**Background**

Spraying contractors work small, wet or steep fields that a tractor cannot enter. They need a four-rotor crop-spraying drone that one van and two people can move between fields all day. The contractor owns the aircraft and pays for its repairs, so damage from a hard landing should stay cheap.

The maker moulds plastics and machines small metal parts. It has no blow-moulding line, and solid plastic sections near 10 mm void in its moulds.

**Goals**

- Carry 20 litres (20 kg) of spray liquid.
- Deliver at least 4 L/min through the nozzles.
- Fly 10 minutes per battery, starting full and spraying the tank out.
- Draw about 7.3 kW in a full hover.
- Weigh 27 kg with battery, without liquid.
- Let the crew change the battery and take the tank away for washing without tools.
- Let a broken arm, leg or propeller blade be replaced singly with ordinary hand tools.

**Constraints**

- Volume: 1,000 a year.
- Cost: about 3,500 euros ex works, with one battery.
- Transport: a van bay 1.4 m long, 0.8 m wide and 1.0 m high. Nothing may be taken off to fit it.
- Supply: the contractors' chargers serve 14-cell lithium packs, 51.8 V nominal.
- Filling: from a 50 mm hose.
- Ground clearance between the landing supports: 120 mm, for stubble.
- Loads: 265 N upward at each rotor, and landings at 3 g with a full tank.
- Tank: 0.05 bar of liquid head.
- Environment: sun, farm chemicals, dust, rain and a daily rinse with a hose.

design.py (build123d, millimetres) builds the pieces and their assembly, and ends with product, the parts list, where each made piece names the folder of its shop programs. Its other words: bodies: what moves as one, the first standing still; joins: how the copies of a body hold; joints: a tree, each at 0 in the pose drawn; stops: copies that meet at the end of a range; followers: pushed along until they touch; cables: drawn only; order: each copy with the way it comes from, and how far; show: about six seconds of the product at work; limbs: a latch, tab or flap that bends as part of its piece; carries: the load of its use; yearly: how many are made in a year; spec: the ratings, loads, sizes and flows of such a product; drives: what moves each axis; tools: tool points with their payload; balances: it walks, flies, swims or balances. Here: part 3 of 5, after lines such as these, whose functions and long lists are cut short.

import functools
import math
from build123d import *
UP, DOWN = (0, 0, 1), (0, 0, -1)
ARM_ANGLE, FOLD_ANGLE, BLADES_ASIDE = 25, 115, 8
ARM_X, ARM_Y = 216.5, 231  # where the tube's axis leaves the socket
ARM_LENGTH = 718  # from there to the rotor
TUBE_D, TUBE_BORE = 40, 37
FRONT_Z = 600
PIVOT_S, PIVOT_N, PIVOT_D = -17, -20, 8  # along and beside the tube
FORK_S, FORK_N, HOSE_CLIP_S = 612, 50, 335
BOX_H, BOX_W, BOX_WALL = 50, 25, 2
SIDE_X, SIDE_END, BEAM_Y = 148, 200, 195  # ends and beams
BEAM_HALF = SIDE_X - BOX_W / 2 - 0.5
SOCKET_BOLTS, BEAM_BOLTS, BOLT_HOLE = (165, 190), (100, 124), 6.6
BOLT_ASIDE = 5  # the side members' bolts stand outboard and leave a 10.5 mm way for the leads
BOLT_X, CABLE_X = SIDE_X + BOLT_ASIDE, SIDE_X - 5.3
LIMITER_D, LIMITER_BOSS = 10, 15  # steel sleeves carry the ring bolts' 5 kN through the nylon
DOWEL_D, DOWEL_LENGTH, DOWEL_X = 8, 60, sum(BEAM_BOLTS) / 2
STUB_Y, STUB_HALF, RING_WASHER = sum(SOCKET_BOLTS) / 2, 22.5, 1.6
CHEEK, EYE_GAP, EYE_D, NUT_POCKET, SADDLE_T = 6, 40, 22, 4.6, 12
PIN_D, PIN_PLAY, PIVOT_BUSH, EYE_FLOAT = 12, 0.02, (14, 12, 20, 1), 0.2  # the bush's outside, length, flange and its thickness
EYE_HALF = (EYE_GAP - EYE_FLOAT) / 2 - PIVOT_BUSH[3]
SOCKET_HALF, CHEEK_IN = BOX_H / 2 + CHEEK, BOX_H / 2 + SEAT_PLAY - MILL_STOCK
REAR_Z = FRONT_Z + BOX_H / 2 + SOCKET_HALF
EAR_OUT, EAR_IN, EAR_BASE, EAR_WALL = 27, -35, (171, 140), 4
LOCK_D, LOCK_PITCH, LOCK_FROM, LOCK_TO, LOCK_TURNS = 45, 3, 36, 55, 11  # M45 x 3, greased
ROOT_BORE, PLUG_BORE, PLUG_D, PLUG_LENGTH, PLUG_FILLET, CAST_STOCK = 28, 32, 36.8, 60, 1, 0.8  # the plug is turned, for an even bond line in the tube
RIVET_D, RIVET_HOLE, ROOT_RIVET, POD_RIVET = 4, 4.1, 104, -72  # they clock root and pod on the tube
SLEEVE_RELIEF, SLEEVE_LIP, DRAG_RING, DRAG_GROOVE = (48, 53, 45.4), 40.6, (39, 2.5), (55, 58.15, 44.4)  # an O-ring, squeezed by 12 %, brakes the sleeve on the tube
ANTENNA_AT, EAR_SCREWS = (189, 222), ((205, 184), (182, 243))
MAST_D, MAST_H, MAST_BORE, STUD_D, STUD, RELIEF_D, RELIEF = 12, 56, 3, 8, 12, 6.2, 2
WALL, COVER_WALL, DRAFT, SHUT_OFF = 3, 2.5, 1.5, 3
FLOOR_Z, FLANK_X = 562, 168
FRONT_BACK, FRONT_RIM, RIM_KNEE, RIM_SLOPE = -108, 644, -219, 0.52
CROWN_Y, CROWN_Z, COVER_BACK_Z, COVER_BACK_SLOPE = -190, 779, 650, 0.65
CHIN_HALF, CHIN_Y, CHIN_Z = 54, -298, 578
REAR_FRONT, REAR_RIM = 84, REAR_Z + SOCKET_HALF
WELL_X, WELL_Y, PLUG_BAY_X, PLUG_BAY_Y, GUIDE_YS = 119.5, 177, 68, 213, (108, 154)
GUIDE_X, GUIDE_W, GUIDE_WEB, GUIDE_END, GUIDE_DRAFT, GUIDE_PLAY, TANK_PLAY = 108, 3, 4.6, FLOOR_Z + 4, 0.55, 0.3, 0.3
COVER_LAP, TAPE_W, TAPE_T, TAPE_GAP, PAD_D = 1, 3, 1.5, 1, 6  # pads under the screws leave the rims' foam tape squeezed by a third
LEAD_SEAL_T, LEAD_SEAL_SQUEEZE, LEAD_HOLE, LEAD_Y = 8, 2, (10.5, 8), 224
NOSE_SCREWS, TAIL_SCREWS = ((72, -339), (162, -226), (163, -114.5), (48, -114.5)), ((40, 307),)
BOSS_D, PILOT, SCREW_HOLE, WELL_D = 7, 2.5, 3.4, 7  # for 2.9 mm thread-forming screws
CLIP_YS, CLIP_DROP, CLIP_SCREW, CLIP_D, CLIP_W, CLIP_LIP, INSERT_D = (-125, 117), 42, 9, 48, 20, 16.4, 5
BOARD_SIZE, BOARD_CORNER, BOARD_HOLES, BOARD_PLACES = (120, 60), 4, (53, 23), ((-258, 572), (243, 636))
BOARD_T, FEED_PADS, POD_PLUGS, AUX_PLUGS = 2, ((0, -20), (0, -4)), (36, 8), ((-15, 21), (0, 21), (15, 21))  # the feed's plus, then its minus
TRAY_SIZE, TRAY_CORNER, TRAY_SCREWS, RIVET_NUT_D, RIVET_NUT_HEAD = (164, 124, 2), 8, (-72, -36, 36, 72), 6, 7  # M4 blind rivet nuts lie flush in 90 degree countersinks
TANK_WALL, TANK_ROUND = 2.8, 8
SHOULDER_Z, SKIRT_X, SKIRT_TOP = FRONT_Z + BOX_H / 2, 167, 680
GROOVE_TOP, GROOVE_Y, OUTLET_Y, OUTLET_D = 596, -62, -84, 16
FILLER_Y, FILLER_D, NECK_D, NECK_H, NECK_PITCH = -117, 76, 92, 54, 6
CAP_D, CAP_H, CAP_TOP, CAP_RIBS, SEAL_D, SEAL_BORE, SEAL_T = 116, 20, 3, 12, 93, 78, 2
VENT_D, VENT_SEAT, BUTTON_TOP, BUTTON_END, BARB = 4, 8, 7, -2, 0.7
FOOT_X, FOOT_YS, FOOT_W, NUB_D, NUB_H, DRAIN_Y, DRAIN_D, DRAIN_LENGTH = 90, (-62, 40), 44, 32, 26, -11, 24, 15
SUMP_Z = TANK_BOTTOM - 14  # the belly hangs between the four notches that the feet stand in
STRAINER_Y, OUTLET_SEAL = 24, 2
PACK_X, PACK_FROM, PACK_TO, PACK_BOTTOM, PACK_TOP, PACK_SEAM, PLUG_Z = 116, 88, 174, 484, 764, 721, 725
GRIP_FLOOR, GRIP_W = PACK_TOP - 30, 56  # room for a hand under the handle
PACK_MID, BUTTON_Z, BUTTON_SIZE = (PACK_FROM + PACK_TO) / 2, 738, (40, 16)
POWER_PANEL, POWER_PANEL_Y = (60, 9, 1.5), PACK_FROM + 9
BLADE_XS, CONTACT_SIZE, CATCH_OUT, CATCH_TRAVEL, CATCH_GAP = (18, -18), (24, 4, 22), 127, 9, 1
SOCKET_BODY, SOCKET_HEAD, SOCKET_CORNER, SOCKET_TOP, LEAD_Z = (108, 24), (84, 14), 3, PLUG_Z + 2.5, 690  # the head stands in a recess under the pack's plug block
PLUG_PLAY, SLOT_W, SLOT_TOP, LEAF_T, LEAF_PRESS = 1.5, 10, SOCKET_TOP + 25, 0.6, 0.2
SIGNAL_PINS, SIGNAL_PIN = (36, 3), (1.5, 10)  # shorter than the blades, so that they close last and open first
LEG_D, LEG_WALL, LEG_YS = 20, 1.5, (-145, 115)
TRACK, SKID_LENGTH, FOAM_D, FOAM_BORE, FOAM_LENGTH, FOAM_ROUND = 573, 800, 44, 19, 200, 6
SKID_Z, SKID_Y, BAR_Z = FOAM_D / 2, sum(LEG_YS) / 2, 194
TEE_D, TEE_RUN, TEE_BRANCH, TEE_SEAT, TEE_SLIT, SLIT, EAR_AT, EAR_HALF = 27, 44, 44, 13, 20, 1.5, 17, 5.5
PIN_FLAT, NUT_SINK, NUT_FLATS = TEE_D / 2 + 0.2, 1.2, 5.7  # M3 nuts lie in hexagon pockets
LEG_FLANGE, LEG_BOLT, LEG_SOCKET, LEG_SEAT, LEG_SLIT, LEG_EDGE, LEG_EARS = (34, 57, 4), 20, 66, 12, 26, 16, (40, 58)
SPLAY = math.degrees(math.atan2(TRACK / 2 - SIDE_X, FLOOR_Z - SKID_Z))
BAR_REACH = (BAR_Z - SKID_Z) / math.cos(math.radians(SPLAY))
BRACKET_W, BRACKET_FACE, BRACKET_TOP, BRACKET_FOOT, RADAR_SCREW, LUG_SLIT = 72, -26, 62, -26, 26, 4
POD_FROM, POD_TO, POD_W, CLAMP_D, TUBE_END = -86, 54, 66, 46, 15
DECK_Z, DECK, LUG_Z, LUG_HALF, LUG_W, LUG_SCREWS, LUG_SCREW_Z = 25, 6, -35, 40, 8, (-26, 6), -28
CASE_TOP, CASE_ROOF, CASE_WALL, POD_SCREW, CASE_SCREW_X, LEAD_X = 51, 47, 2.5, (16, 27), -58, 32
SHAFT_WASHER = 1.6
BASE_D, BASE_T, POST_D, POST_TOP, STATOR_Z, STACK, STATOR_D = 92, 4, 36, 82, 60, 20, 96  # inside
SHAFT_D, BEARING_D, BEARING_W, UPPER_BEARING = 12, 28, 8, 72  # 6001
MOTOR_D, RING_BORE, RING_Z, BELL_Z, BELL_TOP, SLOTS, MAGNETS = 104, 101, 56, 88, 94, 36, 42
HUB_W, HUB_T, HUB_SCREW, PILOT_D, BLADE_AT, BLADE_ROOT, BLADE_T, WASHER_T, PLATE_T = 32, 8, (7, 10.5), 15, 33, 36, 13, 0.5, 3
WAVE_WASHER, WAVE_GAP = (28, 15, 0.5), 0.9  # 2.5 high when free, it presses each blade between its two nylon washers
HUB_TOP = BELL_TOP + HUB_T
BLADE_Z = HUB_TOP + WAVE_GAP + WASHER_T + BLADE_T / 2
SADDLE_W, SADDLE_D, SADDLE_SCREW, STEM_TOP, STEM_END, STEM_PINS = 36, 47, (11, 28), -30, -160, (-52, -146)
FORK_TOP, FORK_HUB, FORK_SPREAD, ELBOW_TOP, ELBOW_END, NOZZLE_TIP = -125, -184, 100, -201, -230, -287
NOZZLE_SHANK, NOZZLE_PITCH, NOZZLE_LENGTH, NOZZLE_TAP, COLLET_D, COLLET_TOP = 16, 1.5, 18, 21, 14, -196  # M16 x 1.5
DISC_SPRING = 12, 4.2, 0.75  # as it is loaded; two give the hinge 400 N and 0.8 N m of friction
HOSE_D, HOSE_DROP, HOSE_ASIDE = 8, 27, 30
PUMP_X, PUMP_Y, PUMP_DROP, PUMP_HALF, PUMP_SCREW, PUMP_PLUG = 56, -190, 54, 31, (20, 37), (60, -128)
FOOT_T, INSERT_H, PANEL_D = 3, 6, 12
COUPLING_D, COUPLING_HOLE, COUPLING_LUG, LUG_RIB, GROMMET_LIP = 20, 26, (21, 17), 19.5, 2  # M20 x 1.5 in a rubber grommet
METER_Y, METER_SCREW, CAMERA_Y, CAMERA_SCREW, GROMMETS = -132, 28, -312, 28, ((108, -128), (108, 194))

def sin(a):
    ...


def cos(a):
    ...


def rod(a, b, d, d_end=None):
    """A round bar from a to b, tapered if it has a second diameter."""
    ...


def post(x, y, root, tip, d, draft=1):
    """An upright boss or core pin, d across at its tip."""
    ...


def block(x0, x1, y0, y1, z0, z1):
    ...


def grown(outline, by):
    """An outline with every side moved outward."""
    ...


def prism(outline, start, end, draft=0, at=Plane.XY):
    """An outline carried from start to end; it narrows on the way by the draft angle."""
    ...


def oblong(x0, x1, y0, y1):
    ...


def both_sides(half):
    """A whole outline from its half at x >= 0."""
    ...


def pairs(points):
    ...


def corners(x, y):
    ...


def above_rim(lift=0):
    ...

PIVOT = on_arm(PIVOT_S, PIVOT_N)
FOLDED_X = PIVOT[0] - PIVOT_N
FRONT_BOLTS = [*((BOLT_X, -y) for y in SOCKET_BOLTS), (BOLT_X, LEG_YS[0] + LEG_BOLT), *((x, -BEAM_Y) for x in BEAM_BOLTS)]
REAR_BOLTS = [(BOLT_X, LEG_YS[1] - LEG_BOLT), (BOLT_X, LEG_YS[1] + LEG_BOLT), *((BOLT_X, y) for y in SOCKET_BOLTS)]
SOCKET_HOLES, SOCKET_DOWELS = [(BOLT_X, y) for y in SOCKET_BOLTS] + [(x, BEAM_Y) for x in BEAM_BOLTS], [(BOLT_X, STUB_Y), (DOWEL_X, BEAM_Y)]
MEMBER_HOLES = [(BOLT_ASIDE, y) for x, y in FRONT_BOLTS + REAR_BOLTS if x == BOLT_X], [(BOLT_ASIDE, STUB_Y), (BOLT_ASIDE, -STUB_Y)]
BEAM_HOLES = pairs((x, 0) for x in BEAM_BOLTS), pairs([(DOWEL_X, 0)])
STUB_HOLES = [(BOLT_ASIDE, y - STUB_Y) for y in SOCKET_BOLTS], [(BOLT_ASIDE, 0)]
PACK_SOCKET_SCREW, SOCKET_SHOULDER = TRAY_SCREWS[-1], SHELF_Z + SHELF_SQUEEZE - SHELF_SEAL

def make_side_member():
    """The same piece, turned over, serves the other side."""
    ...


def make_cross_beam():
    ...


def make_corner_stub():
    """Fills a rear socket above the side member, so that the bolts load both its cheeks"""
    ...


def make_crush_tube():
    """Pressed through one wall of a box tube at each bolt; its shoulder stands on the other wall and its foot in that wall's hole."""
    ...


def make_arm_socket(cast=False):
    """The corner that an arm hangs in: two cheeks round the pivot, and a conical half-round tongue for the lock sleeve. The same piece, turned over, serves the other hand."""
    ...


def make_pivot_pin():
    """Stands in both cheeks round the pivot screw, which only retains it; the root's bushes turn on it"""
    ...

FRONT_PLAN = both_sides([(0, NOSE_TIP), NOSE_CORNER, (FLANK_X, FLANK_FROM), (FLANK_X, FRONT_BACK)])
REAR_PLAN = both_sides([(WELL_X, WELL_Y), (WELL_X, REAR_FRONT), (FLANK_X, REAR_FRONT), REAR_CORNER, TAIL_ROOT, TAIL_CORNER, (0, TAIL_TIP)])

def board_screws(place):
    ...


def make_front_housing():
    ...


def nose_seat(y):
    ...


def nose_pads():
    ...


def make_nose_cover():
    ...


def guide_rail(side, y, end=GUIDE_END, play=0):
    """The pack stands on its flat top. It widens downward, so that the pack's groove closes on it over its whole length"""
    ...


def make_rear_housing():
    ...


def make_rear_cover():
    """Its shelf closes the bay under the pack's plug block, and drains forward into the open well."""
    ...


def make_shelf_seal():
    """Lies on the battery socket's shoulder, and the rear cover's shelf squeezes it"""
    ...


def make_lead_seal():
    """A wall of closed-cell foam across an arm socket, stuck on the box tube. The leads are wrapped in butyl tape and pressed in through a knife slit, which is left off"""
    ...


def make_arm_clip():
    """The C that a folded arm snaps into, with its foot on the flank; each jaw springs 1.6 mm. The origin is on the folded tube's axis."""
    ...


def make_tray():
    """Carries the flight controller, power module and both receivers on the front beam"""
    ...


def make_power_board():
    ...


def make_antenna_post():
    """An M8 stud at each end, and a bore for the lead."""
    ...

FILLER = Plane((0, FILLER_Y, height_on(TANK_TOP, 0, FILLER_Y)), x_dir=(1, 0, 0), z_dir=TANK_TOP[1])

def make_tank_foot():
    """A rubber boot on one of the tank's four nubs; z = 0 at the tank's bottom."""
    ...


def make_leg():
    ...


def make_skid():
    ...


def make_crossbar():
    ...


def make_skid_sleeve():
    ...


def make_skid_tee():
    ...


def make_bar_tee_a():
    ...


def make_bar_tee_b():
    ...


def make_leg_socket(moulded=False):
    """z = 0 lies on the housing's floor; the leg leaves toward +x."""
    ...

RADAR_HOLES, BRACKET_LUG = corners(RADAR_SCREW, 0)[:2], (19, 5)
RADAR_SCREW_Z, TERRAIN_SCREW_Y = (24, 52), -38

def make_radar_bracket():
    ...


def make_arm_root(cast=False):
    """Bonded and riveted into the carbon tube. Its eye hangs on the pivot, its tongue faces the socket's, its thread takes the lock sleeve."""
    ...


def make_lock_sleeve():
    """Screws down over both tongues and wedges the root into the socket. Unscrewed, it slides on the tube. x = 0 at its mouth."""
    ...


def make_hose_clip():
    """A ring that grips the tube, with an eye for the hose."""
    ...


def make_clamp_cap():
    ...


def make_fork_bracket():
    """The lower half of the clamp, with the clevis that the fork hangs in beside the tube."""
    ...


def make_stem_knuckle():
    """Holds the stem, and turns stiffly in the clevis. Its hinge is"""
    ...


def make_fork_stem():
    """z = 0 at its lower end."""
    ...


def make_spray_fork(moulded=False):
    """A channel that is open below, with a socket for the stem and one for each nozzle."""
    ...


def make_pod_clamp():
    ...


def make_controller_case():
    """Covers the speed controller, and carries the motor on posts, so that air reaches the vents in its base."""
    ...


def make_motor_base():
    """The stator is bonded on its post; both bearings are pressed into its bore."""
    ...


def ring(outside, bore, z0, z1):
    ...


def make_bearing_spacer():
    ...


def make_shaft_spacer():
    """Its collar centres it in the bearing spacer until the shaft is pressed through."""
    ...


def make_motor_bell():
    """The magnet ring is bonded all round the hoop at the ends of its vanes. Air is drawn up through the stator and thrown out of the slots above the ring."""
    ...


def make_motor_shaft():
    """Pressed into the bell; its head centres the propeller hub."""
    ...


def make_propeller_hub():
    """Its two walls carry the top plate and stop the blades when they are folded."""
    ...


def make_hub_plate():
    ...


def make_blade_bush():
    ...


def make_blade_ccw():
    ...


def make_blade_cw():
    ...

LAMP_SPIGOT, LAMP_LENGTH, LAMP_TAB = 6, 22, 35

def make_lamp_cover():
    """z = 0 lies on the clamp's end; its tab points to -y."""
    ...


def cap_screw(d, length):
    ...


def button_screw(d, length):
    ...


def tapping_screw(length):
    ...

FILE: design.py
@functools.cache
def nut(d, flats, high, collar=0):
    with BuildPart() as part:
        with BuildSketch():
            RegularPolygon(flats / 2, 6, major_radius=False)
        extrude(amount=high)
        if collar:
            add(post(0, 0, high, high + collar, flats * 0.93, 0))
        Hole(d / 2)
    return part.part


def rounded_box(x0, x1, y0, y1, z0, z1, radius, axis=Axis.Z):
    box = block(x0, x1, y0, y1, z0, z1)
    return box.fillet(radius, box.edges().filter_by(axis))


def unit(adds, cuts=()):
    with BuildPart() as part:
        add(list(adds))
        if cuts:
            add(list(cuts), mode=Mode.SUBTRACT)
    return part.part


def tapped(d, *holes):
    return [{"male": False, "d": d, "pitch": {3: 0.5, 4: 0.7, 8: 1.25}[d], "from": list(a), "to": list(b)} for a, b in holes]


def drilled(threads):
    return [rod(t["from"], t["to"], t["d"]) for t in threads]


def make_arm_tube():
    """Cut and drilled to order; its inner end is countersunk for the root's fillet."""
    rivets = [rod((ROOT_RIVET, 0, -TUBE_D), (ROOT_RIVET, 0, TUBE_D), RIVET_HOLE), rod((ARM_LENGTH + POD_RIVET, -TUBE_D, 0), (ARM_LENGTH + POD_RIVET, TUBE_D, 0), RIVET_HOLE)]
    bore = [rod((0, 0, 0), (ARM_LENGTH + POD_TO, 0, 0), TUBE_BORE), rod((LOCK_TO, 0, 0), (LOCK_TO + PLUG_FILLET, 0, 0), TUBE_BORE + 2 * PLUG_FILLET, TUBE_BORE)]
    return unit([rod((LOCK_TO, 0, 0), (ARM_LENGTH + TUBE_END, 0, 0), TUBE_D)], bore + rivets)


def make_rivet():
    """As set, it fills its hole; the bulb behind the wall is left off"""
    return unit([post(0, 0, 0, -8, RIVET_HOLE, 0), rod((0, 0, 0), (0, 0, 1.3), 2 * RIVET_D, RIVET_D + 1)], [post(0, 0, 2, -2, 2.4, 0)])


def make_dowel():
    """A spring pin as it is driven in; its slit is left off"""
    half = DOWEL_LENGTH / 2
    return unit([post(0, 0, 2 - half, half - 2, DOWEL_D, 0), *(rod((0, 0, end * (half - 2)), (0, 0, end * half), DOWEL_D, DOWEL_D - 1) for end in (1, -1))], [post(0, 0, -half, half, DOWEL_D - 3, 0)])


def make_limiter(length):
    return ring(LIMITER_D + 0.06, BOLT_HOLE, 0, length)


def make_pivot_bush():
    """z = 0 lies on the eye's face."""
    d, length, flange, thick = PIVOT_BUSH
    return unit([post(0, 0, 0, thick - length, d + 0.06, 0), post(0, 0, 0, thick, flange, 0)], [post(0, 0, thick, -length, PIN_D + 0.02, 0)])


@functools.cache
def make_stator():
    with BuildPart() as stator:
        with BuildSketch(Plane.XY.offset(STATOR_Z)):
            Circle(34.5)
            Circle(30.5, mode=Mode.SUBTRACT)
            Circle(POST_D / 2 + 4)
            with PolarLocations(26, 6):
                Rectangle(12, 4)
            with PolarLocations(40.5, SLOTS):
                Rectangle(13, 3)
            with PolarLocations(STATOR_D / 2 - 0.8, SLOTS):
                Rectangle(1.4, 6.4)
            Circle(POST_D / 2, mode=Mode.SUBTRACT)
        extrude(amount=STACK)
    return stator.part


def make_winding():
    with BuildPart() as winding:
        add(ring(92, 70, STATOR_Z - 3, STATOR_Z + STACK + 3))
        with PolarLocations(40.5, SLOTS):
            add(block(-7, 7, -1.5, 1.5, STATOR_Z, STATOR_Z + STACK), mode=Mode.SUBTRACT)
        with PolarLocations(42, SLOTS, start_angle=180 / SLOTS):
            add(block(-5, 5, -0.4, 0.4, STATOR_Z - 4, STATOR_Z + STACK + 4), mode=Mode.SUBTRACT)
    return winding.part


def make_magnet_ring():
    with BuildPart() as rotor:
        add(ring(MOTOR_D, RING_BORE, RING_Z, BELL_Z))
        with BuildSketch(Plane.XY.offset(STATOR_Z)):
            with PolarLocations(STATOR_D / 2 + 1.7, MAGNETS):
                Rectangle(2.4, 6)
        extrude(amount=STACK)
    return rotor.part


def make_speed_controller():
    return unit([rounded_box(-78, 48, -21, 21, DECK_Z, DECK_Z + 18, 3)])


def make_arm_lamp():
    return unit([rod((POD_TO - 9, 0, 0), (POD_TO - LAMP_SPIGOT, 0, 0), TUBE_D - 0.1), rod((POD_TO - LAMP_SPIGOT, 0, 0), (POD_TO + 10, 0, 0), 12, 26)])


def make_nozzle():
    """Its shank screws up through the fork and ends in a push-in collet with an O-ring, whose release ring stands free. Its diaphragm check valve points to +x."""
    z, neck = ELBOW_END - 17, COLLET_TOP - 1.5
    body = [post(0, 0, ELBOW_END, ELBOW_END + NOZZLE_LENGTH, NOZZLE_SHANK, 0), post(0, 0, ELBOW_END, neck, COLLET_D, 0), post(0, 0, neck, COLLET_TOP, COLLET_D - 2, 0), post(0, 0, ELBOW_END, ELBOW_END - 31, 19, 0),
            rounded_box(-4, 4, -16, 16, ELBOW_END - 4, ELBOW_END, 3), rod((0, 0, z), (16, 0, z), 20), rod((15, 0, z), (20, 0, z), 28, 33), rod((20, 0, z), (32, 0, z), 33), rod((32, 0, z), (43, 0, z), 33, 17)]
    ribs = [rod((20, 16 * cos(a), z + 16 * sin(a)), (32, 16 * cos(a), z + 16 * sin(a)), 4) for a in range(0, 360, 60)]
    return unit(body + ribs, [post(0, 0, COLLET_TOP, COLLET_TOP - 18, HOSE_D, 0), post(0, 0, COLLET_TOP, NOZZLE_TIP, 5, 0)])


def make_nozzle_cap():
    top = ELBOW_END - 31
    cap = [post(0, 0, top, top - 14, 27, 0), rod((0, 0, top - 14), (0, 0, top - 20), 27, 16), post(0, 0, top, NOZZLE_TIP, 11, 0), prism(both_sides([(18, top - 21), (18, top - 8), (13, top - 1)]), -2, 2, at=Plane.YZ)]
    return unit(cap, [post(0, 0, top, NOZZLE_TIP + 4, 5, 0), post(0, 0, top, NOZZLE_TIP, 1.2, 0)])


FITTING_SEAT = 12
Y_PORTS = [(0, 0, 1), (cos(20), 0, -sin(20)), (-cos(20), 0, -sin(20))]


def make_fork_fitting():
    """A push-in Y for 8 mm hose, held by the screw through its eye at the origin."""
    hub = Vector(0, 7, -14)
    legs = [rod(hub, hub + Vector(way) * reach, 13) for way, reach in zip(Y_PORTS, (30, 22, 22))]
    bores = [rod(hub + Vector(way) * (reach - 10), hub + Vector(way) * reach, HOSE_D) for way, reach in zip(Y_PORTS, (30, 22, 22))]
    return unit([*legs, rod(hub - Vector(0, 6.8, 0), hub + Vector(0, 6.8, 0), 15), rod((0, 0, 0), (0, 14, 0), 8)], [*bores, rod((0, -1, 0), (0, 15, 0), SCREW_HOLE), rod((0, FITTING_SEAT, 0), (0, 15, 0), 6)])


PACK_THREADS = tapped(4, *(((x, PACK_MID, GRIP_FLOOR), (x, PACK_MID, GRIP_FLOOR - 10)) for x in (76, -76)))


def catch_parts(grow=0, back=0):
    """Button, bar and pawl of the catch at the pack's +x end; back widens them to the room that they slide in."""
    (wide, high), inner = BUTTON_SIZE, PACK_X - 12 - back
    pawl = [(inner, FLOOR_Z - CATCH_GAP + grow), (CATCH_OUT, FLOOR_Z - CATCH_GAP + grow), (CATCH_OUT, FLOOR_Z - CATCH_GAP - 2.5), (PACK_X - 2 + 10 * grow, FLOOR_Z - 22 - grow), (inner, FLOOR_Z - 22 - grow)]
    return [block(inner, PACK_X - 1 + 10 * grow, PACK_MID - wide / 2 - grow, PACK_MID + wide / 2 + grow, BUTTON_Z - high / 2 - grow, BUTTON_Z + high / 2 + grow),
            block(inner, PACK_X - 6, PACK_MID - 6 - grow, PACK_MID + 6 + grow, FLOOR_Z - 10, BUTTON_Z), prism(pawl, -PACK_MID - 12 - grow, -PACK_MID + 12 + grow, at=Plane.XZ)]


def make_battery_catch():
    """Sprung outward inside the pack. Its ramp lets the pack drop in, its pawl then hooks under the same housing that the pack stands on, and the button in the hand-hold draws it back. The pawl is"""
    return unit(catch_parts())


def make_battery():
    """The ends of four grooves, flared at their mouths, stand on the housing's guides; the plug block bears on nothing."""
    wide, (head_x, head_y) = CONTACT_SIZE[0], (size / 2 + PLUG_PLAY for size in SOCKET_HEAD)
    head = rounded_box(1 - PACK_X, PACK_X - 1, PACK_FROM + 1, PACK_TO - 1, PACK_SEAM, PACK_TOP, 6)
    plug = prism(both_sides([(62, PACK_TO - 12), (62, PACK_TO + 20), (44, PACK_TO + 35)]), PLUG_Z, PACK_TOP - 6, 2)
    case = [rounded_box(-PACK_X, PACK_X, PACK_FROM, PACK_TO, PACK_BOTTOM, PACK_SEAM, 6), head.chamfer(2.5, None, head.edges().group_by(Axis.Z)[-1]), plug.chamfer(7, None, plug.edges().group_by(Axis.Z)[-1]),
            rounded_box(-66, 66, PACK_TO - 2, PACK_TO + 1.5, PLUG_Z, PACK_TOP - 4, 3, Axis.Y)]
    case += [rounded_box(x - 9, x + 9, PACK_MID - 16, PACK_MID + 16, PACK_TOP - 1, PACK_TOP + 7, 3) for x in (101, -101)]
    end = [guide_rail(1, y, PACK_BOTTOM, GUIDE_PLAY) for y in GUIDE_YS]
    end += [prism(oblong(GUIDE_X - 8, 130, y - 10, y + 10), PACK_BOTTOM, PACK_BOTTOM + 30, 13) for y in GUIDE_YS]
    end += [block(PACK_X - 6, 130, y - 6, y + 6, BUTTON_Z - 12, PACK_TOP - 8) for y in (PACK_FROM, PACK_TO)] + catch_parts(0.2, CATCH_TRAVEL)
    cuts = end + [cut.mirror(Plane.YZ) for cut in end]
    cuts += [rounded_box(-head_x, head_x, BEAM_Y - head_y, BEAM_Y + head_y, PLUG_Z, SOCKET_TOP + PLUG_PLAY, 4)]
    cuts += [block(x - wide / 2 - PLUG_PLAY, x + wide / 2 + PLUG_PLAY, BEAM_Y - SLOT_W / 2, BEAM_Y + SLOT_W / 2, PLUG_Z, SLOT_TOP) for x in BLADE_XS]
    cuts += [Pos(x, BEAM_Y, SLOT_TOP) * contact_root() for x in BLADE_XS]
    cuts += [post(x, BEAM_Y + y, PLUG_Z, SOCKET_TOP + SIGNAL_PIN[1] + PLUG_PLAY, SIGNAL_PIN[0] + 2 * PLUG_PLAY, 0) for x, y in corners(*SIGNAL_PINS)]
    cuts += [rod((x, PACK_TO + 32, PLUG_Z + 10), (x, PACK_TO + 36, PLUG_Z + 10), 6) for x in (30, -30)]
    cuts += [rounded_box(-92, 92, PACK_MID - GRIP_W / 2, PACK_MID + GRIP_W / 2, GRIP_FLOOR, PACK_TOP + 1, 8), power_panel()]
    cuts += [block(x - 22, x + 22, PACK_FROM + 14, PACK_TO - 14, PACK_BOTTOM - 1, PACK_BOTTOM + 4) for x in (-66, 0, 66)]
    return unit(case, cuts + drilled(PACK_THREADS))


def power_panel():
    wide, deep, thick = POWER_PANEL
    return rounded_box(-wide / 2, wide / 2, POWER_PANEL_Y - deep / 2, POWER_PANEL_Y + deep / 2, PACK_TOP - thick, PACK_TOP, 2)


def make_battery_button():
    """The pack's self-adhesive membrane panel: its power button and four charge lamps."""
    lamps = [post(x, POWER_PANEL_Y, PACK_TOP - 0.3, PACK_TOP, 3, 0) for x in range(-22, 3, 8)]
    return unit([power_panel(), post(20, POWER_PANEL_Y, PACK_TOP, PACK_TOP + 0.8, 7, 0)], lamps)


def contact_root():
    return block(-CONTACT_SIZE[0] / 2, CONTACT_SIZE[0] / 2, -SLOT_W, SLOT_W, -LEAF_T, 0)


def make_battery_contact():
    """Hangs by its root in a slot of the plug block, and follows its blade by 1 mm each way. Its rows of fingers are drawn as two leaves"""
    wide, thick, _ = CONTACT_SIZE
    waist, back = thick / 2 - LEAF_PRESS, SLOT_W / 2 - LEAF_T
    inner = [(waist + 1.6, -21), (waist, -16), (waist, -13), (back, -3), (back, -LEAF_T)]
    outer = [(y + LEAF_T, z) for y, z in inner[:-1]] + [(SLOT_W / 2, 0)]
    with BuildPart() as contact:
        with BuildSketch(Plane.YZ):
            Polygon(*inner, *((-y, z) for y, z in reversed(inner)), *((-y, z) for y, z in outer), *reversed(outer), align=None)
        extrude(amount=wide / 2, both=True)
        add(contact_root())
    return contact.part


def make_battery_handle():
    y0, y1 = PACK_MID - 11, PACK_MID + 11
    return unit([rounded_box(-91, 91, y0, y1, PACK_TOP - 1, PACK_TOP + 5, 2.5, Axis.X), *(block(x - 8, x + 8, y0, y1, GRIP_FLOOR, PACK_TOP + 2) for x in (-76, 76))],
                [post(x, PACK_MID, PACK_TOP + 6, z, d, 0) for x in (-76, 76) for z, d in ((GRIP_FLOOR - 1, 4.5), (GRIP_FLOOR + 8, 8))])


def make_battery_socket():
    """Its two pointed blades, plus at +x, are dead until the signal pins have closed and the pack is switched on"""
    z, (wide, thick, long) = REAR_Z + BOX_H / 2, CONTACT_SIZE
    steps = (((2 * PACK_SOCKET_SCREW + 16, SOCKET_BODY[1]), z + 3), (SOCKET_BODY, SOCKET_SHOULDER), (SOCKET_HEAD, SOCKET_TOP))
    body = [rounded_box(-w / 2, w / 2, BEAM_Y - deep / 2, BEAM_Y + deep / 2, z, top, SOCKET_CORNER) for (w, deep), top in steps]
    body += [post(x, BEAM_Y + y, SOCKET_TOP, SOCKET_TOP + SIGNAL_PIN[1], SIGNAL_PIN[0], 0) for x, y in corners(*SIGNAL_PINS)]
    for x in BLADE_XS:
        blade = oblong(x - wide / 2, x + wide / 2, BEAM_Y - thick / 2, BEAM_Y + thick / 2)
        body += [prism(blade, SOCKET_TOP, SOCKET_TOP + long - 4), prism(blade, SOCKET_TOP + long - 4, SOCKET_TOP + long, 20)]
    return unit(body, [post(x, BEAM_Y, z, z + 3, 4.5, 0) for x in (PACK_SOCKET_SCREW, -PACK_SOCKET_SCREW)])


PORT_D, PORT_LENGTH, HEAD_TOP, HEAD_END, RELIEF_BORE = 10, 10, -38, -72, 14


def make_pump():
    """Hangs upright by its foot, z = 0 on the housing's floor. The inlet is at -x, the outlet at +x; two drillings join them through the relief valve's seat."""
    z, port, (u, v) = -PUMP_DROP, PUMP_HALF + PORT_LENGTH, PUMP_SCREW
    body = [rounded_box(-u - 6, u + 6, -v - 6, v + 6, -FOOT_T, 0, 6), post(0, 0, 0, HEAD_TOP, 56, 0), rounded_box(-PUMP_HALF, PUMP_HALF, -PUMP_HALF, PUMP_HALF, HEAD_END + 4, HEAD_TOP, 14),
            rod((0, 0, HEAD_END + 4), (0, 0, HEAD_END), 48, 42), rod((-port, 0, z), (port, 0, z), PORT_D), *(post(x, y, HEAD_END + 4, HEAD_END + 1.5, 6, 0) for x, y in corners(22, 22))]
    rooms = [post(0, 0, -7, -31, 41, 0), post(0, 0, -4, -47, 6.06, 0), post(0, 0, -36, -45, 22, 0), rod((-port, 0, z), (port, 0, z), 7), post(0, 0, HEAD_END, HEAD_END + 11, RELIEF_BORE, 0)]
    return unit(body, rooms + [post(x, 0, z, HEAD_END + 10, 3, 0) for x in (5, -5)] + [post(x, y, 0, -FOOT_T, 4.5, 0) for x, y in corners(u, v)])


def make_pump_rotor():
    """Magnets on the shaft, and the eccentric that works the diaphragm."""
    return unit([post(0, 0, -7.1, -30.9, 40, 0), post(0, 0, -4.5, -46.5, 6, 0), post(1.5, 0, -37, -44, 18, 0)])


def make_relief_valve():
    """The cartridge that is screwed into the pump's head. At 4.5 bar it lets the surplus back to the inlet, behind the flow meter, so none is spilt or counted."""
    return unit([post(0, 0, HEAD_END, HEAD_END + 11, RELIEF_BORE, 0), post(0, 0, HEAD_END, HEAD_END - 4, RELIEF_BORE + 4, 0)], [block(-6, 6, -0.8, 0.8, HEAD_END - 4, HEAD_END - 2)])


PANEL_THREADS = [{"male": True, "d": PANEL_D, "pitch": 1, "from": [0, 0, 0], "to": [0, 0, 11]}]


def make_pump_plug():
    """A sealed socket in the floor and the pump's angled plug in it, drawn as one"""
    return unit([post(0, 0, 0, 11, PANEL_D, 0), post(0, 0, 0, -3, 18, 0), post(0, 0, -3, -22, 14, 0), rod((0, 0, -16), (12, 0, -16), 9)])


def make_inlet_tee():
    """Between the two pumps' inlets; the stem takes the 12 mm hose."""
    half = PUMP_X - PUMP_HALF - 1
    return unit([rod((-half, 0, 0), (half, 0, 0), 17), rod((0, 0, 0), (0, 24, 0), 18)], [rod((-half, 0, 0), (half, 0, 0), PORT_D - 0.05), rod((0, 0, 0), (0, 24, 0), 8), rod((0, 10, 0), (0, 24, 0), 12)])


ELBOW_ARM, RISER, RISER_ANGLE, BRANCH, TEE_ARM, HOSE_SEAT = 18, 42, 56, 16, 18, 7
RISE = Vector(cos(RISER_ANGLE), 0, sin(RISER_ANGLE))


def make_outlet_elbow():
    """Sits on a pump's outlet at -x and turns it up to the tee."""
    mouth = (-ELBOW_ARM, 0, 0)
    return unit([rod(mouth, (0, 0, 0), 16), Solid.make_sphere(8.2), rod((0, 0, 0), RISE * BRANCH, 13)],
                [rod(mouth, (PORT_LENGTH - ELBOW_ARM, 0, 0), PORT_D - 0.05), rod(mouth, (1, 0, 0), 6), rod((0, 0, 0), RISE * BRANCH, 5), rod(RISE * HOSE_SEAT, RISE * BRANCH, HOSE_D - 0.05)])


def make_riser():
    return ring(HOSE_D, 5, HOSE_SEAT, RISER - HOSE_SEAT)


def make_outlet_tee():
    """Stands on the riser, and feeds the front and the rear arm of its side."""
    ends = (0, -TEE_ARM, 0), (0, TEE_ARM, 0)
    return unit([rod(*ends, 14), rod((0, 0, 0), -RISE * BRANCH, 13)], [rod(*ends, HOSE_D), rod((0, 0, 0), -RISE * BRANCH, 5), rod(-RISE * HOSE_SEAT, -RISE * BRANCH, HOSE_D - 0.05)])


METER_PORT = 24


def make_flow_meter():
    ends = (0, -METER_PORT, -PUMP_DROP), (0, METER_PORT, -PUMP_DROP)
    return unit([rounded_box(-METER_SCREW - 6, METER_SCREW + 6, -10, 10, -FOOT_T, 0, 6), post(0, 0, 0, -PUMP_DROP - 14, 36, 0), rod(*ends, 17)], [rod(*ends, 12), *(post(x, 0, 0, -FOOT_T, 4.5, 0) for x in (METER_SCREW, -METER_SCREW))])


COUPLING_SEAT = FLOOR_Z + WALL + GROMMET_LIP


def make_tank_coupling():
    """The socket that the tank's outlet plugs into; its funnel leads the plug in. An elbow hangs below the lug."""
    top = GROOVE_TOP - 6
    body = [post(0, 0, COUPLING_SEAT, top, 28, 0), post(0, 0, COUPLING_SEAT, FLOOR_Z - PUMP_DROP - 9, COUPLING_D, 0)]
    return unit(body, [rod((0, 0, top), (0, 0, top - 7), 24, 14.1), post(0, 0, GROOVE_TOP, COUPLING_SEAT + 2, 14.1, 0), post(0, 0, GROOVE_TOP, FLOOR_Z - PUMP_DROP - 4, 9, 0), rod((0, 0, FLOOR_Z - PUMP_DROP), (0, -12, FLOOR_Z - PUMP_DROP), 12)])


def make_coupling_grommet():
    """Lets the coupling follow the tank's plug, so that the seal takes no side load."""
    lip = COUPLING_HOLE + 6
    return unit([post(0, 0, -GROMMET_LIP, 0, lip, 0), post(0, 0, 0, WALL, COUPLING_HOLE, 0), post(0, 0, WALL, WALL + GROMMET_LIP, lip - 2, 0)], [post(0, 0, -5, 8, COUPLING_D + 0.1, 0)])


def make_coupling_nut():
    return nut(COUPLING_D, 26, 6)


OUTLET_FLANGE = GROOVE_TOP + TANK_WALL + 0.8 * OUTLET_SEAL
OUTLET_BEND, OUTLET_NUT = OUTLET_FLANGE + 12, 5


def make_tank_outlet():
    """A bulkhead elbow. The dip tube is clamped in it on the bench; both go in through the filler, and the plug is drawn down through its hole on a cord"""
    body = [post(0, 0, OUTLET_FLANGE, OUTLET_FLANGE + 2.5, 26, 0), post(0, 0, OUTLET_BEND + 8, GROOVE_TOP - OUTLET_NUT - 1.5, OUTLET_D, 0), post(0, 0, GROOVE_TOP, COUPLING_SEAT + 4, 14, 0),
            rod((0, 0, OUTLET_BEND), (0, 12, OUTLET_BEND), 14), rod((0, 12, OUTLET_BEND), (0, 24, OUTLET_BEND), 18)]
    return unit(body, [post(0, 0, OUTLET_BEND + 4, FLOOR_Z, 9, 0), rod((0, 0, OUTLET_BEND), (0, 24, OUTLET_BEND), 8.6), rod((0, 12.5, OUTLET_BEND), (0, 24, OUTLET_BEND), 12)])


STRAINER_TOP = 34


def make_strainer():
    """Weights the dip tube's end on the tank's bottom, and can be drawn up through the filler for cleaning"""
    slots = [Rot(0, 0, turn) * block(-20, 20, -1, 1, 2, 9) for turn in range(0, 180, 30)]
    return unit([post(0, 0, 0, 20, 30, 0), post(0, 0, 20, STRAINER_TOP, 18, 0)], [post(0, 0, 2, 16, 22, 0), post(0, 0, 16, STRAINER_TOP, 12, 0), *slots])


def make_vent_valve():
    """A duckbill: it lets air in as the tank empties, and no liquid out. The shoulder of its beak hooks under the button."""
    beak = prism(oblong(-VENT_D / 2 - 0.3, VENT_D / 2 + 0.3, -1.5, 1.5), BUTTON_END, BUTTON_END - 4, 14)
    return unit([post(0, 0, BUTTON_TOP, BUTTON_TOP + 0.8, 7, 0), post(0, 0, BUTTON_TOP, BUTTON_END, VENT_D + 0.2, 0), beak], [post(0, 0, BUTTON_TOP + 1, BUTTON_END - 1, 2.2, 0), block(-1, 1, -0.15, 0.15, BUTTON_END - 5, BUTTON_END)])


def make_drain():
    return unit([post(0, 0, 0, -3, 38, 0), post(0, 0, TANK_WALL, 0, DRAIN_D - 0.2, 0), post(0, 0, -3, -DRAIN_LENGTH, DRAIN_D, 0)], [post(0, 0, TANK_WALL, -DRAIN_LENGTH, 17, 0)])


def make_drain_cap():
    end = -DRAIN_LENGTH - 3
    return unit([post(0, 0, -4, end, 36, 0), *(post(18 * cos(a), 18 * sin(a), -6, end, 5, 0) for a in range(0, 360, 45))], [post(0, 0, -4, -DRAIN_LENGTH, DRAIN_D, 0)])


CAMERA_THREADS = tapped(3, *(((x, 0, 0), (x, 0, -7)) for x in (CAMERA_SCREW, -CAMERA_SCREW)))
CAMERA_EYES = ((-34, 14), (0, 16), (34, 14))


def make_camera():
    body = rounded_box(-51, 51, -22, 12, -30, 0, 10, Axis.Y)
    return unit([body], [*(rod((x, -22, -15), (x, -19, -15), d) for x, d in CAMERA_EYES), *drilled(CAMERA_THREADS)])


def make_camera_lens(d):
    return unit([rod((0, -19, -15), (0, -22, -15), d), rod((0, -22, -15), (0, -23.5, -15), d, d / 2)])


RADAR_THREADS = tapped(3, *(((x, BRACKET_FACE, z), (x, BRACKET_FACE - 7, z)) for x, _ in RADAR_HOLES for z in RADAR_SCREW_Z))
TERRAIN_THREADS = tapped(3, *(((x, TERRAIN_SCREW_Y, BRACKET_FOOT), (x, TERRAIN_SCREW_Y, BRACKET_FOOT - 7)) for x, _ in RADAR_HOLES))


def make_radar():
    y = BRACKET_FACE
    dome = rounded_box(-31, 31, y - 22, y - 8, -1, 61, 8, Axis.Y)
    body = [rounded_box(-38, 38, y - 8, y, -8, 68, 8, Axis.Y), dome.fillet(3, dome.edges().group_by(Axis.Y)[0]), post(0, y - 4, 68, 78, 7, 0)]
    body += [rod((x, y - 8, 30 + z), (x, y - 10, 30 + z), 5.5) for x, z in corners(32.5, 32.5)]
    return unit(body, drilled(RADAR_THREADS))


def make_terrain_radar():
    z = BRACKET_FOOT
    dome = rounded_box(-31, 31, -41, 21, z - 23, z - 9, 8)
    body = [rounded_box(-38, 38, -48, 28, z - 9, z, 8), dome.fillet(3, dome.edges().group_by(Axis.Z)[0]), rod((38, 0, z - 4.5), (50, 0, z - 4.5), 7)]
    body += [post(x, y - 10, z - 9, z - 11, 5.5, 0) for x, y in corners(32.5, 32.5)]
    return unit(body, drilled(TERRAIN_THREADS))


ANTENNA_THREADS = tapped(STUD_D, ((0, 0, 0), (0, 0, STUD + 2)))


def make_antenna():
    return unit([post(0, 0, 0, 16, 28, 0), rod((0, 0, 16), (0, 0, 20), 28, 22), post(0, 0, 20, 58, 21, 0.6)], drilled(ANTENNA_THREADS))


RIVET_NUT_THREADS = tapped(4, ((0, 0, -3), (0, 0, -11)))


def make_rivet_nut():
    """The bulb that setting raises under the wall is left off"""
    return unit([post(0, 0, 0, -11, RIVET_NUT_D, 0), rod((0, 0, 0), (0, 0, (RIVET_NUT_D - RIVET_NUT_HEAD) / 2), RIVET_NUT_HEAD, RIVET_NUT_D)], [post(0, 0, 0, -3, 4.5, 0), *drilled(RIVET_NUT_THREADS)])


def make_edge_guard():
    """A U strip on the sawn edge that a trunk lead turns round. The origin is on that edge, which faces +x."""
    half = BOX_WALL / 2
    return unit([rounded_box(-4, 2, -half - 0.8, half + 0.8, -22, 22, 0.7)], [block(-5, 0, 0.1 - half, half - 0.1, -23, 23)])


def make_nose_tape():
    """Stuck on the front housing's rim, and led round the screws' bosses"""
    band = prism(FRONT_PLAN, FRONT_RIM - 1, CROWN_Z) - prism(grown(FRONT_PLAN, -TAPE_W), FRONT_RIM - 1, CROWN_Z)
    return unit([band & above_rim()], [above_rim(TAPE_T), *nose_pads()])


def make_rear_tape():
    """Stuck on the rear housing's rim and across both arm sockets"""
    return unit([prism(REAR_PLAN, REAR_RIM, REAR_RIM + TAPE_T)], [prism(grown(REAR_PLAN, -TAPE_W), REAR_RIM, REAR_RIM + TAPE_T)])


def make_wave_washer():
    """Drawn flat; its waves fill the gap under the lower nylon washer"""
    outside, bore, thick = WAVE_WASHER
    return ring(outside, bore, 0, thick)


def make_o_ring():
    bore, cord = DRAG_RING
    with BuildPart() as o_ring:
        Torus((bore + cord) / 2, cord / 2)
    return o_ring.part


def make_grommet():
    return unit([post(0, 0, -1.5, 0, 14, 0), post(0, 0, 0, WALL, 10, 0), rod((0, 0, WALL), (0, 0, WALL + 1.5), 11.6, 10)], [post(0, 0, -2, 6, 5, 0)])


def make_module(w, length, high):
    return unit([rounded_box(-w / 2, w / 2, -length / 2, length / 2, 0, high, 4)])


def make_receiver():
    """With its two stub antennas, which stand inside the plastic nose"""
    return unit([make_module(*MODULE_SIZE), *(post(x, -14, 0, 72, 6, 0) for x in (11, -11))])


def make_plug(w, deep, high):
    """A keyed power socket and the plug in it, drawn as one; the bevelled end is minus"""
    c = deep / 3
    return unit([prism([(-w / 2, -deep / 2), (w / 2 - c, -deep / 2), (w / 2, c - deep / 2), (w / 2, deep / 2 - c), (w / 2 - c, deep / 2), (-w / 2, deep / 2)], 0, high)])


def make_plug_cap():
    """Pushed over a spare outlet, down to the board"""
    w, deep, high = AUX_SIZE
    return unit([rounded_box(-w / 2 - 1, w / 2 + 1, -deep / 2 - 1, deep / 2 + 1, 0, high + 1, 1)], [make_plug(w - 0.4, deep - 0.4, high)])


# ---------------------------------------------------------------- Places

def along(point, way):
    """The place of a screw or nut whose +z points that way."""
    return Location(Plane(point, z_dir=way))


# Arms 1 to 4: front right, front left, rear left, rear right. Rotors 1 and 3 turn anticlockwise.
QUARTERS = [(-1, -1), (1, -1), (1, 1), (-1, 1)]
HANDS = [sx * sy for sx, sy in QUARTERS]
LEVELS = [FRONT_Z if sy < 0 else REAR_Z for _, sy in QUARTERS]
ARMS = [Pos(sx * ARM_X, sy * ARM_Y, z) * Rot(0, 0, math.degrees(math.atan2(sy * sin(ARM_ANGLE), sx * cos(ARM_ANGLE)))) for (sx, sy), z in zip(QUARTERS, LEVELS)]
SOCKETS = [Pos(0, 0, z) * turn for z, turn in zip(LEVELS, (Rot(0, 0, 180), Rot(180, 0, 0), Rot(0, 0, 0), Rot(0, 180, 0)))]
ROOTS = [arm * Rot(0 if hand > 0 else 180, 0, 0) for arm, hand in zip(ARMS, HANDS)]
PIVOTS = [Pos(sx * PIVOT[0], sy * PIVOT[1], z) for (sx, sy), z in zip(QUARTERS, LEVELS)]
HOSE_CLIPS = [arm * Pos(HOSE_CLIP_S, 0, 0) * Rot(-hand * HOSE_ASIDE, 0, 0) for arm, hand in zip(ARMS, HANDS)]
SADDLES = [arm * Pos(FORK_S, 0, 0) * Rot(0, 0, 0 if hand > 0 else 180) for arm, hand in zip(ARMS, HANDS)]
FORKS = [place * Pos(0, FORK_N, 0) for place in SADDLES]

NOZZLES = [fork * Rot(0, 0, turn) * Pos(FORK_SPREAD, 0, 0) for fork in FORKS for turn in (0, 180)]
FITTINGS = [fork * Pos(0, PIN_FLAT, STEM_PINS[1]) for fork in FORKS]
PODS = [arm * Pos(ARM_LENGTH, 0, 0) for arm in ARMS]
ROTORS = [pod * Rot(0, 0, 90) for pod in PODS]
BLADES = [rotor * Rot(0, 0, turn) * Pos(BLADE_AT, 0, BLADE_Z) for rotor in ROTORS for turn in (0, 180)]
BUSHES = [blade * Pos(0, 0, HUB_TOP - BLADE_Z) for blade in BLADES]
BEARINGS = [pod * Pos(0, 0, z) for pod in PODS for z in (CASE_TOP, UPPER_BEARING)]
CLIPS = [Pos(sx * FOLDED_X, CLIP_YS[sy > 0], REAR_Z if sy < 0 else FRONT_Z) * Rot(0 if sy < 0 else 180, 0, 0) * Rot(0, 0, 0 if sx > 0 else 180) for sx, sy in QUARTERS]
CLIP_BOLTS = [(clip, y) for clip in CLIPS for y in (CLIP_SCREW, -CLIP_SCREW)]

SIDES = [Rot(0, 0, 0 if sx > 0 else 180) for sx, _ in QUARTERS]
LEGS = [Pos(0, LEG_YS[sy > 0], 0) * side * Pos(TRACK / 2, 0, SKID_Z) * Rot(0, -SPLAY, 0) for (_, sy), side in zip(QUARTERS, SIDES)]
LEG_SOCKETS = [Pos(0, LEG_YS[sy > 0], 0) * side * Pos(SIDE_X, 0, FLOOR_Z) for (_, sy), side in zip(QUARTERS, SIDES)]
SKID_TEES = [leg * Rot(0, 0, 90) for leg in LEGS]
BAR_TEES = [leg * Pos(0, 0, BAR_REACH) * Rot(0, -90, 0) for leg in LEGS]
SKIDS = [Pos(0, SKID_Y - LEG_YS[0], 0) * tee * Rot(0, 90, 0) * Pos(0, 0, -SKID_LENGTH / 2) for tee in SKID_TEES[:2]]
EARS = [place * Pos(x, 0, TEE_BRANCH - 6) for place in SKID_TEES + [tee * Rot(0, SPLAY, 0) for tee in BAR_TEES] for x in (EAR_AT, -EAR_AT)]
EARS += [place * Rot(0, -SPLAY, 0) * Pos(EAR_AT, 0, -z) for place in LEG_SOCKETS for z in LEG_EARS]
CROSS_PINS = SKID_TEES + BAR_TEES + [fork * Pos(0, 0, STEM_PINS[0]) * Rot(0, 0, 90) for fork in FORKS]
BRACKETS = [Pos(0, y, BAR_Z) * Rot(0, 0, turn) for y, turn in zip(LEG_YS, (0, 180))]
BRACKET_BOLTS = [bracket * Pos(x, BRACKET_LUG[0], 0) for bracket in BRACKETS for x, _ in RADAR_HOLES]

RING_BOLTS = pairs(FRONT_BOLTS + REAR_BOLTS)
RING_SEATS = [along((x, y, FLOOR_Z - LEG_FLANGE[2] * any(abs(y - leg) == LEG_BOLT for leg in LEG_YS)), DOWN) for x, y in RING_BOLTS]
RING_NUTS = [Pos(x, y, REAR_RIM if y > EAR_BASE[1] else SHOULDER_Z + CHEEK * (y < -EAR_BASE[1])) for x, y in RING_BOLTS]
LEG_BOLTS, CORNER_BOLTS = 2, 2 * len(SOCKET_BOLTS)  # the first ones pass through both a leg socket and an arm socket, the last ones through the rear sockets
REAR_BEAM_BOLTS = pairs((x, BEAM_Y) for x in BEAM_BOLTS)
MEMBERS, STUBS = ([Pos(side * SIDE_X, y, z) * Rot(0, 90 - 90 * side, 0) for side in (1, -1)] for y, z in ((0, FRONT_Z), (STUB_Y, REAR_Z)))
BEAMS = [Pos(0, -BEAM_Y, FRONT_Z), Pos(0, BEAM_Y, REAR_Z)]
BOXES = {f"{name}-{k}": (place, holes[0]) for name, places, holes in (("Side member", MEMBERS, MEMBER_HOLES), ("Cross beam", BEAMS, BEAM_HOLES), ("Corner stub", STUBS, STUB_HOLES)) for k, place in enumerate(places, 1)}
CRUSH_TUBES = [(box, place * Pos(x, y, 0)) for box, (place, bolts) in BOXES.items() for x, y in bolts]
DOWELS = [Pos(sx * x, sy * y, z - 5 * (sy > 0 and x == BOLT_X)) for (sx, sy), z in zip(QUARTERS, LEVELS) for x, y in SOCKET_DOWELS]  # behind, the outer one goes on into the side member
SHORT_LIMITERS, LONG_LIMITERS = ([(x, y, FLOOR_Z) for x, y in RING_BOLTS if (y < -EAR_BASE[1]) == short] for short in (True, False))
FLANGE_LIMITERS = [place * Pos(BOLT_ASIDE, y, -LEG_FLANGE[2]) for place in LEG_SOCKETS for y in (LEG_BOLT, -LEG_BOLT)]
PIVOT_BUSHES = [root * Pos(PIVOT_S, PIVOT_N, 0) * Rot(turn, 0, 0) * Pos(0, 0, EYE_HALF) for root in ROOTS for turn in (0, 180)]
RIVETS = [place for arm, pod in zip(ARMS, PODS) for place in (*(arm * along((ROOT_RIVET, 0, end * TUBE_D / 2), (0, 0, end)) for end in (1, -1)), *(pod * along((POD_RIVET, end * CLAMP_D / 2, 0), (0, end, 0)) for end in (1, -1)))]
CATCHES = [Pos(0, PACK_MID, 0) * Rot(0, 0, turn) * Pos(0, -PACK_MID, 0) for turn in (0, 180)]
RIVET_NUTS = [(x, -BEAM_Y, SHOULDER_Z) for x in TRAY_SCREWS] + [(x, BEAM_Y, REAR_Z + BOX_H / 2) for x in (PACK_SOCKET_SCREW, -PACK_SOCKET_SCREW)]
EDGE_GUARDS = [Pos(side * BEAM_HALF, (BOX_WALL - BOX_W) / 2 - BEAM_Y, FRONT_Z) * Rot(0, 0, 90 - side * 90) for side in (1, -1)] + [Pos(side * (SIDE_X + (BOX_WALL - BOX_W) / 2), SIDE_END, FRONT_Z) * Rot(0, 0, 90) for side in (1, -1)]
LEAD_SEAL_X = SIDE_X + BOX_W / 2
LEAD_SEALS = [place * Location(Plane.YZ.offset(LEAD_SEAL_X)) * Pos(LEAD_Y, 0, 0) for place in SOCKETS]
BOARDS = [Pos(0, *place) * Rot(0, 0, turn) for place, turn in zip(BOARD_PLACES, (180, 0))]
TRAY = Pos(0, -BEAM_Y, SHOULDER_Z)
TRAY_TOP = TRAY * Pos(0, 0, TRAY_SIZE[2])
CONTROLLER, POWER_MODULE, RECEIVER, RTK = (TRAY_TOP * Pos(x, y, 0) for x, y in ((0, 0), (56, -34), (-56, -34), (-56, 34)))
PUMPS = [Pos(side * PUMP_X, PUMP_Y, FLOOR_Z) * Rot(0, 0, 90 - 90 * side) for side in (1, -1)]  # both inlets face the tee between them
PORT_Z = FLOOR_Z - PUMP_DROP
ELBOWS = [pump * Pos(PUMP_HALF + 1 + ELBOW_ARM, 0, -PUMP_DROP) for pump in PUMPS]
OUTLET_TEES = [elbow * Pos(RISE * RISER) for elbow in ELBOWS]
PUMP_PLUGS = [Pos(side * PUMP_PLUG[0], PUMP_PLUG[1], FLOOR_Z) * Rot(0, 0, 90 - 90 * side) for side in (1, -1)]
CAMERA = Pos(0, CAMERA_Y, CHIN_Z)
MASTS = [Pos(side * ANTENNA_AT[0], -ANTENNA_AT[1], FRONT_Z + SOCKET_HALF) for side in (1, -1)]
CAP = Location(FILLER) * Pos(0, 0, NECK_H + 0.8 * SEAL_T)
DRAIN = Pos(0, DRAIN_Y, SUMP_Z)
PLUG_SIZE, AUX_SIZE, FEED_SIZE, MODULE_SIZE = (24, 12, 28), (10.5, 5.2, 16), (20, 32, 24), (36, 48, 14)
FEED_Y = (FEED_PADS[0][1] + FEED_PADS[1][1]) / 2

if __name__ == "__main__":
    side_member, cross_beam, socket, clip, board = make_side_member(), make_cross_beam(), make_arm_socket(), make_arm_clip(), make_power_board()
    leg, skid, crossbar, foam, skid_tee, leg_socket = make_leg(), make_skid(), make_crossbar(), make_skid_sleeve(), make_skid_tee(), make_leg_socket()
    root, tube, sleeve, hose_clip, lamp, lamp_cover = make_arm_root(), make_arm_tube(), make_lock_sleeve(), make_hose_clip(), make_arm_lamp(), make_lamp_cover()
    crush_tube, knuckle, shaft_spacer, bar_shell_a, bar_shell_b = make_crush_tube(), make_stem_knuckle(), make_shaft_spacer(), make_bar_tee_a(), make_bar_tee_b()
    fork_bracket, clamp_cap, stem, fork, fitting, nozzle, nozzle_cap = make_fork_bracket(), make_clamp_cap(), make_fork_stem(), make_spray_fork(), make_fork_fitting(), make_nozzle(), make_nozzle_cap()
    pod_clamp, case, speed_controller, base, spacer, stator, winding = make_pod_clamp(), make_controller_case(), make_speed_controller(), make_motor_base(), make_bearing_spacer(), make_stator(), make_winding()
    magnets, bell, shaft, hub, hub_plate, bush, ccw, cw = make_magnet_ring(), make_motor_bell(), make_motor_shaft(), make_propeller_hub(), make_hub_plate(), make_blade_bush(), make_blade_ccw(), make_blade_cw()
    radar_bracket, radar, mast, antenna, foot, pump, pump_rotor, relief_valve = make_radar_bracket(), make_radar(), make_antenna_post(), make_antenna(), make_tank_foot(), make_pump(), make_pump_rotor(), make_relief_valve()
    pump_plug, outlet_elbow, riser, outlet_tee, catch, feed_terminal = make_pump_plug(), make_outlet_elbow(), make_riser(), make_outlet_tee(), make_battery_catch(), make_module(*FEED_SIZE)
    dowel, rivet, pivot_pin, pivot_bush, wave_washer, disc_spring, long_insert = make_dowel(), make_rivet(), make_pivot_pin(), make_pivot_bush(), make_wave_washer(), ring(*DISC_SPRING[:2], 0, DISC_SPRING[2]), ring(INSERT_D, 4, -INSERT_H, 0)
    short_limiter, long_limiter, flange_limiter = (make_limiter(length) for length in (FRONT_Z - SOCKET_HALF - FLOOR_Z, FRONT_Z - BOX_H / 2 - FLOOR_Z, LEG_FLANGE[2]))
    inner_ring, outer_ring, washer_8, blade_washer = ring(17, SHAFT_D, 0, BEARING_W), ring(BEARING_D, 17.1, 0, BEARING_W), ring(16, 8.4, 0, SHAFT_WASHER), ring(*WAVE_WASHER[:2], 0, WASHER_T)
    nut_3, nut_6, grommet, camera_lamp, pod_plug, aux_plug = nut(3, 5.5, 2.4, 1.6), nut(6, 10, 5.2, 1.8), make_grommet(), make_camera_lens(CAMERA_EYES[0][1]), make_plug(*PLUG_SIZE), make_plug(*AUX_SIZE)
    washer_6, o_ring, insert, rivet_nut, edge_guard, corner_stub = ring(12, 6.4, 0, RING_WASHER), make_o_ring(), ring(INSERT_D, 4, -4, 0), make_rivet_nut(), make_edge_guard(), make_corner_stub()
    lead_seal, plug_cap, battery_contact = make_lead_seal(), make_plug_cap(), make_battery_contact()
    assembly = Compound(children=[
        Location() * make_front_housing(),  # Front housing-1
        Location() * make_rear_housing(),  # Rear housing-1
        Location() * make_nose_cover(),  # Nose cover-1
        Location() * make_rear_cover(),  # Rear cover-1
        Location() * make_nose_tape(),  # Nose tape-1
        Location() * make_rear_tape(),  # Rear tape-1
        Pos(0, BEAM_Y, SOCKET_SHOULDER) * make_shelf_seal(),  # Shelf seal-1
        *[place * lead_seal for place in LEAD_SEALS],  # Lead seal
        *[place * side_member for place in MEMBERS],  # Side member
        *[place * cross_beam for place in BEAMS],  # Cross beam
        *[place * crush_tube for _, place in CRUSH_TUBES],  # Crush tube
        *[Pos(spot) * short_limiter for spot in SHORT_LIMITERS],  # Short limiter
        *[Pos(spot) * long_limiter for spot in LONG_LIMITERS],  # Long limiter
        *[place * flange_limiter for place in FLANGE_LIMITERS],  # Flange limiter
        *[place * dowel for place in DOWELS],  # Socket dowel
        *[place * socket for place in SOCKETS],  # Arm socket
        *[place * corner_stub for place in STUBS],  # Corner stub
        *[Pos(spot) * rivet_nut for spot in RIVET_NUTS],  # Rivet nut
        *[place * edge_guard for place in EDGE_GUARDS],  # Edge guard
        *[place * washer_6 for place in RING_SEATS],  # Ring washer
        *[place * Pos(0, 0, RING_WASHER) * cap_screw(6, 90) for place in RING_SEATS[:LEG_BOLTS]],  # Leg bolt
        *[place * Pos(0, 0, RING_WASHER) * cap_screw(6, 80) for place in RING_SEATS[LEG_BOLTS:-CORNER_BOLTS]],  # Ring bolt
        *[place * Pos(0, 0, RING_WASHER) * cap_screw(6, 140) for place in RING_SEATS[-CORNER_BOLTS:]],  # Corner bolt
        *[place * nut_6 for place in RING_NUTS],  # Ring nut
        *[Pos(x, y, REAR_RIM) * button_screw(6, 70) for x, y in REAR_BEAM_BOLTS],  # Beam bolt
        *[along((x, y, SHOULDER_Z), DOWN) * nut_6 for x, y in REAR_BEAM_BOLTS],  # Beam nut
        *[place * clip for place in CLIPS],  # Arm clip
        *[place * along((FLANK_X - FOLDED_X + 3.5, y, -CLIP_DROP), (1, 0, 0)) * button_screw(4, 8) for place, y in CLIP_BOLTS],  # Clip screw
        *[place * along((FLANK_X - FOLDED_X, y, -CLIP_DROP), (1, 0, 0)) * insert for place, y in CLIP_BOLTS],  # Clip insert
        *[Pos(x, y, nose_seat(y)) * tapping_screw(13) for x, y in pairs(NOSE_SCREWS)],  # Nose screw
        *[Pos(x, y, REAR_RIM + 2.5) * tapping_screw(13) for x, y in pairs(TAIL_SCREWS)],  # Tail screw
        *[Pos(x, y, REAR_RIM + 2.5) * button_screw(3, 8) for x, y in pairs(EAR_SCREWS)],  # Ear screw
        *[place * board for place in BOARDS],  # Power board
        *[place * Pos(x, y, BOARD_T) * pod_plug for place in BOARDS for x, y in pairs([POD_PLUGS])],  # Motor plug
        *[place * Pos(x, y, BOARD_T) * aux_plug for place in BOARDS for x, y in AUX_PLUGS],  # Small plug
        *[BOARDS[1] * Pos(x, y, BOARD_T) * plug_cap for x, y in AUX_PLUGS],  # Plug cap
        *[place * Pos(0, FEED_Y, BOARD_T) * feed_terminal for place in BOARDS],  # Feed terminal
        *[Pos(x, y, place[1] + BOARD_T) * tapping_screw(9.5) for place in BOARD_PLACES for x, y in board_screws(place)],  # Board screw
        TRAY * make_tray(),  # Tray-1
        *[TRAY_TOP * Pos(x, 0, 0) * button_screw(4, 12) for x in TRAY_SCREWS],  # Tray screw
        CONTROLLER * make_module(54, 74, 22),  # Flight controller-1
        POWER_MODULE * make_module(*MODULE_SIZE),  # Power module-1
        RECEIVER * make_receiver(),  # Receiver-1
        RTK * make_module(*MODULE_SIZE),  # RTK receiver-1
        Location() * make_battery_socket(),  # Battery socket-1
        *[Pos(x, BEAM_Y, REAR_Z + BOX_H / 2 + 3) * button_screw(4, 12) for x in (PACK_SOCKET_SCREW, -PACK_SOCKET_SCREW)],  # Socket screw
        Location() * make_battery(),  # Battery-1
        *[place * catch for place in CATCHES],  # Battery catch
        *[Pos(x, BEAM_Y, SLOT_TOP) * battery_contact for x in BLADE_XS],  # Battery contact
        Location() * make_battery_button(),  # Battery button-1
        Location() * make_battery_handle(),  # Battery handle-1
        *[Pos(t["from"]) * Pos(0, 0, 8) * cap_screw(4, 16) for t in PACK_THREADS],  # Handle screw
        CAMERA * make_camera(),  # Camera-1
        CAMERA * make_camera_lens(CAMERA_EYES[1][1]),  # Camera lens-1
        *[CAMERA * Pos(x, 0, 0) * camera_lamp for x, _ in CAMERA_EYES[::2]],  # Camera lamp
        *[CAMERA * Pos(x, 0, WALL) * cap_screw(3, 8) for x in (CAMERA_SCREW, -CAMERA_SCREW)],  # Camera screw
        *[place * mast for place in MASTS],  # Antenna post
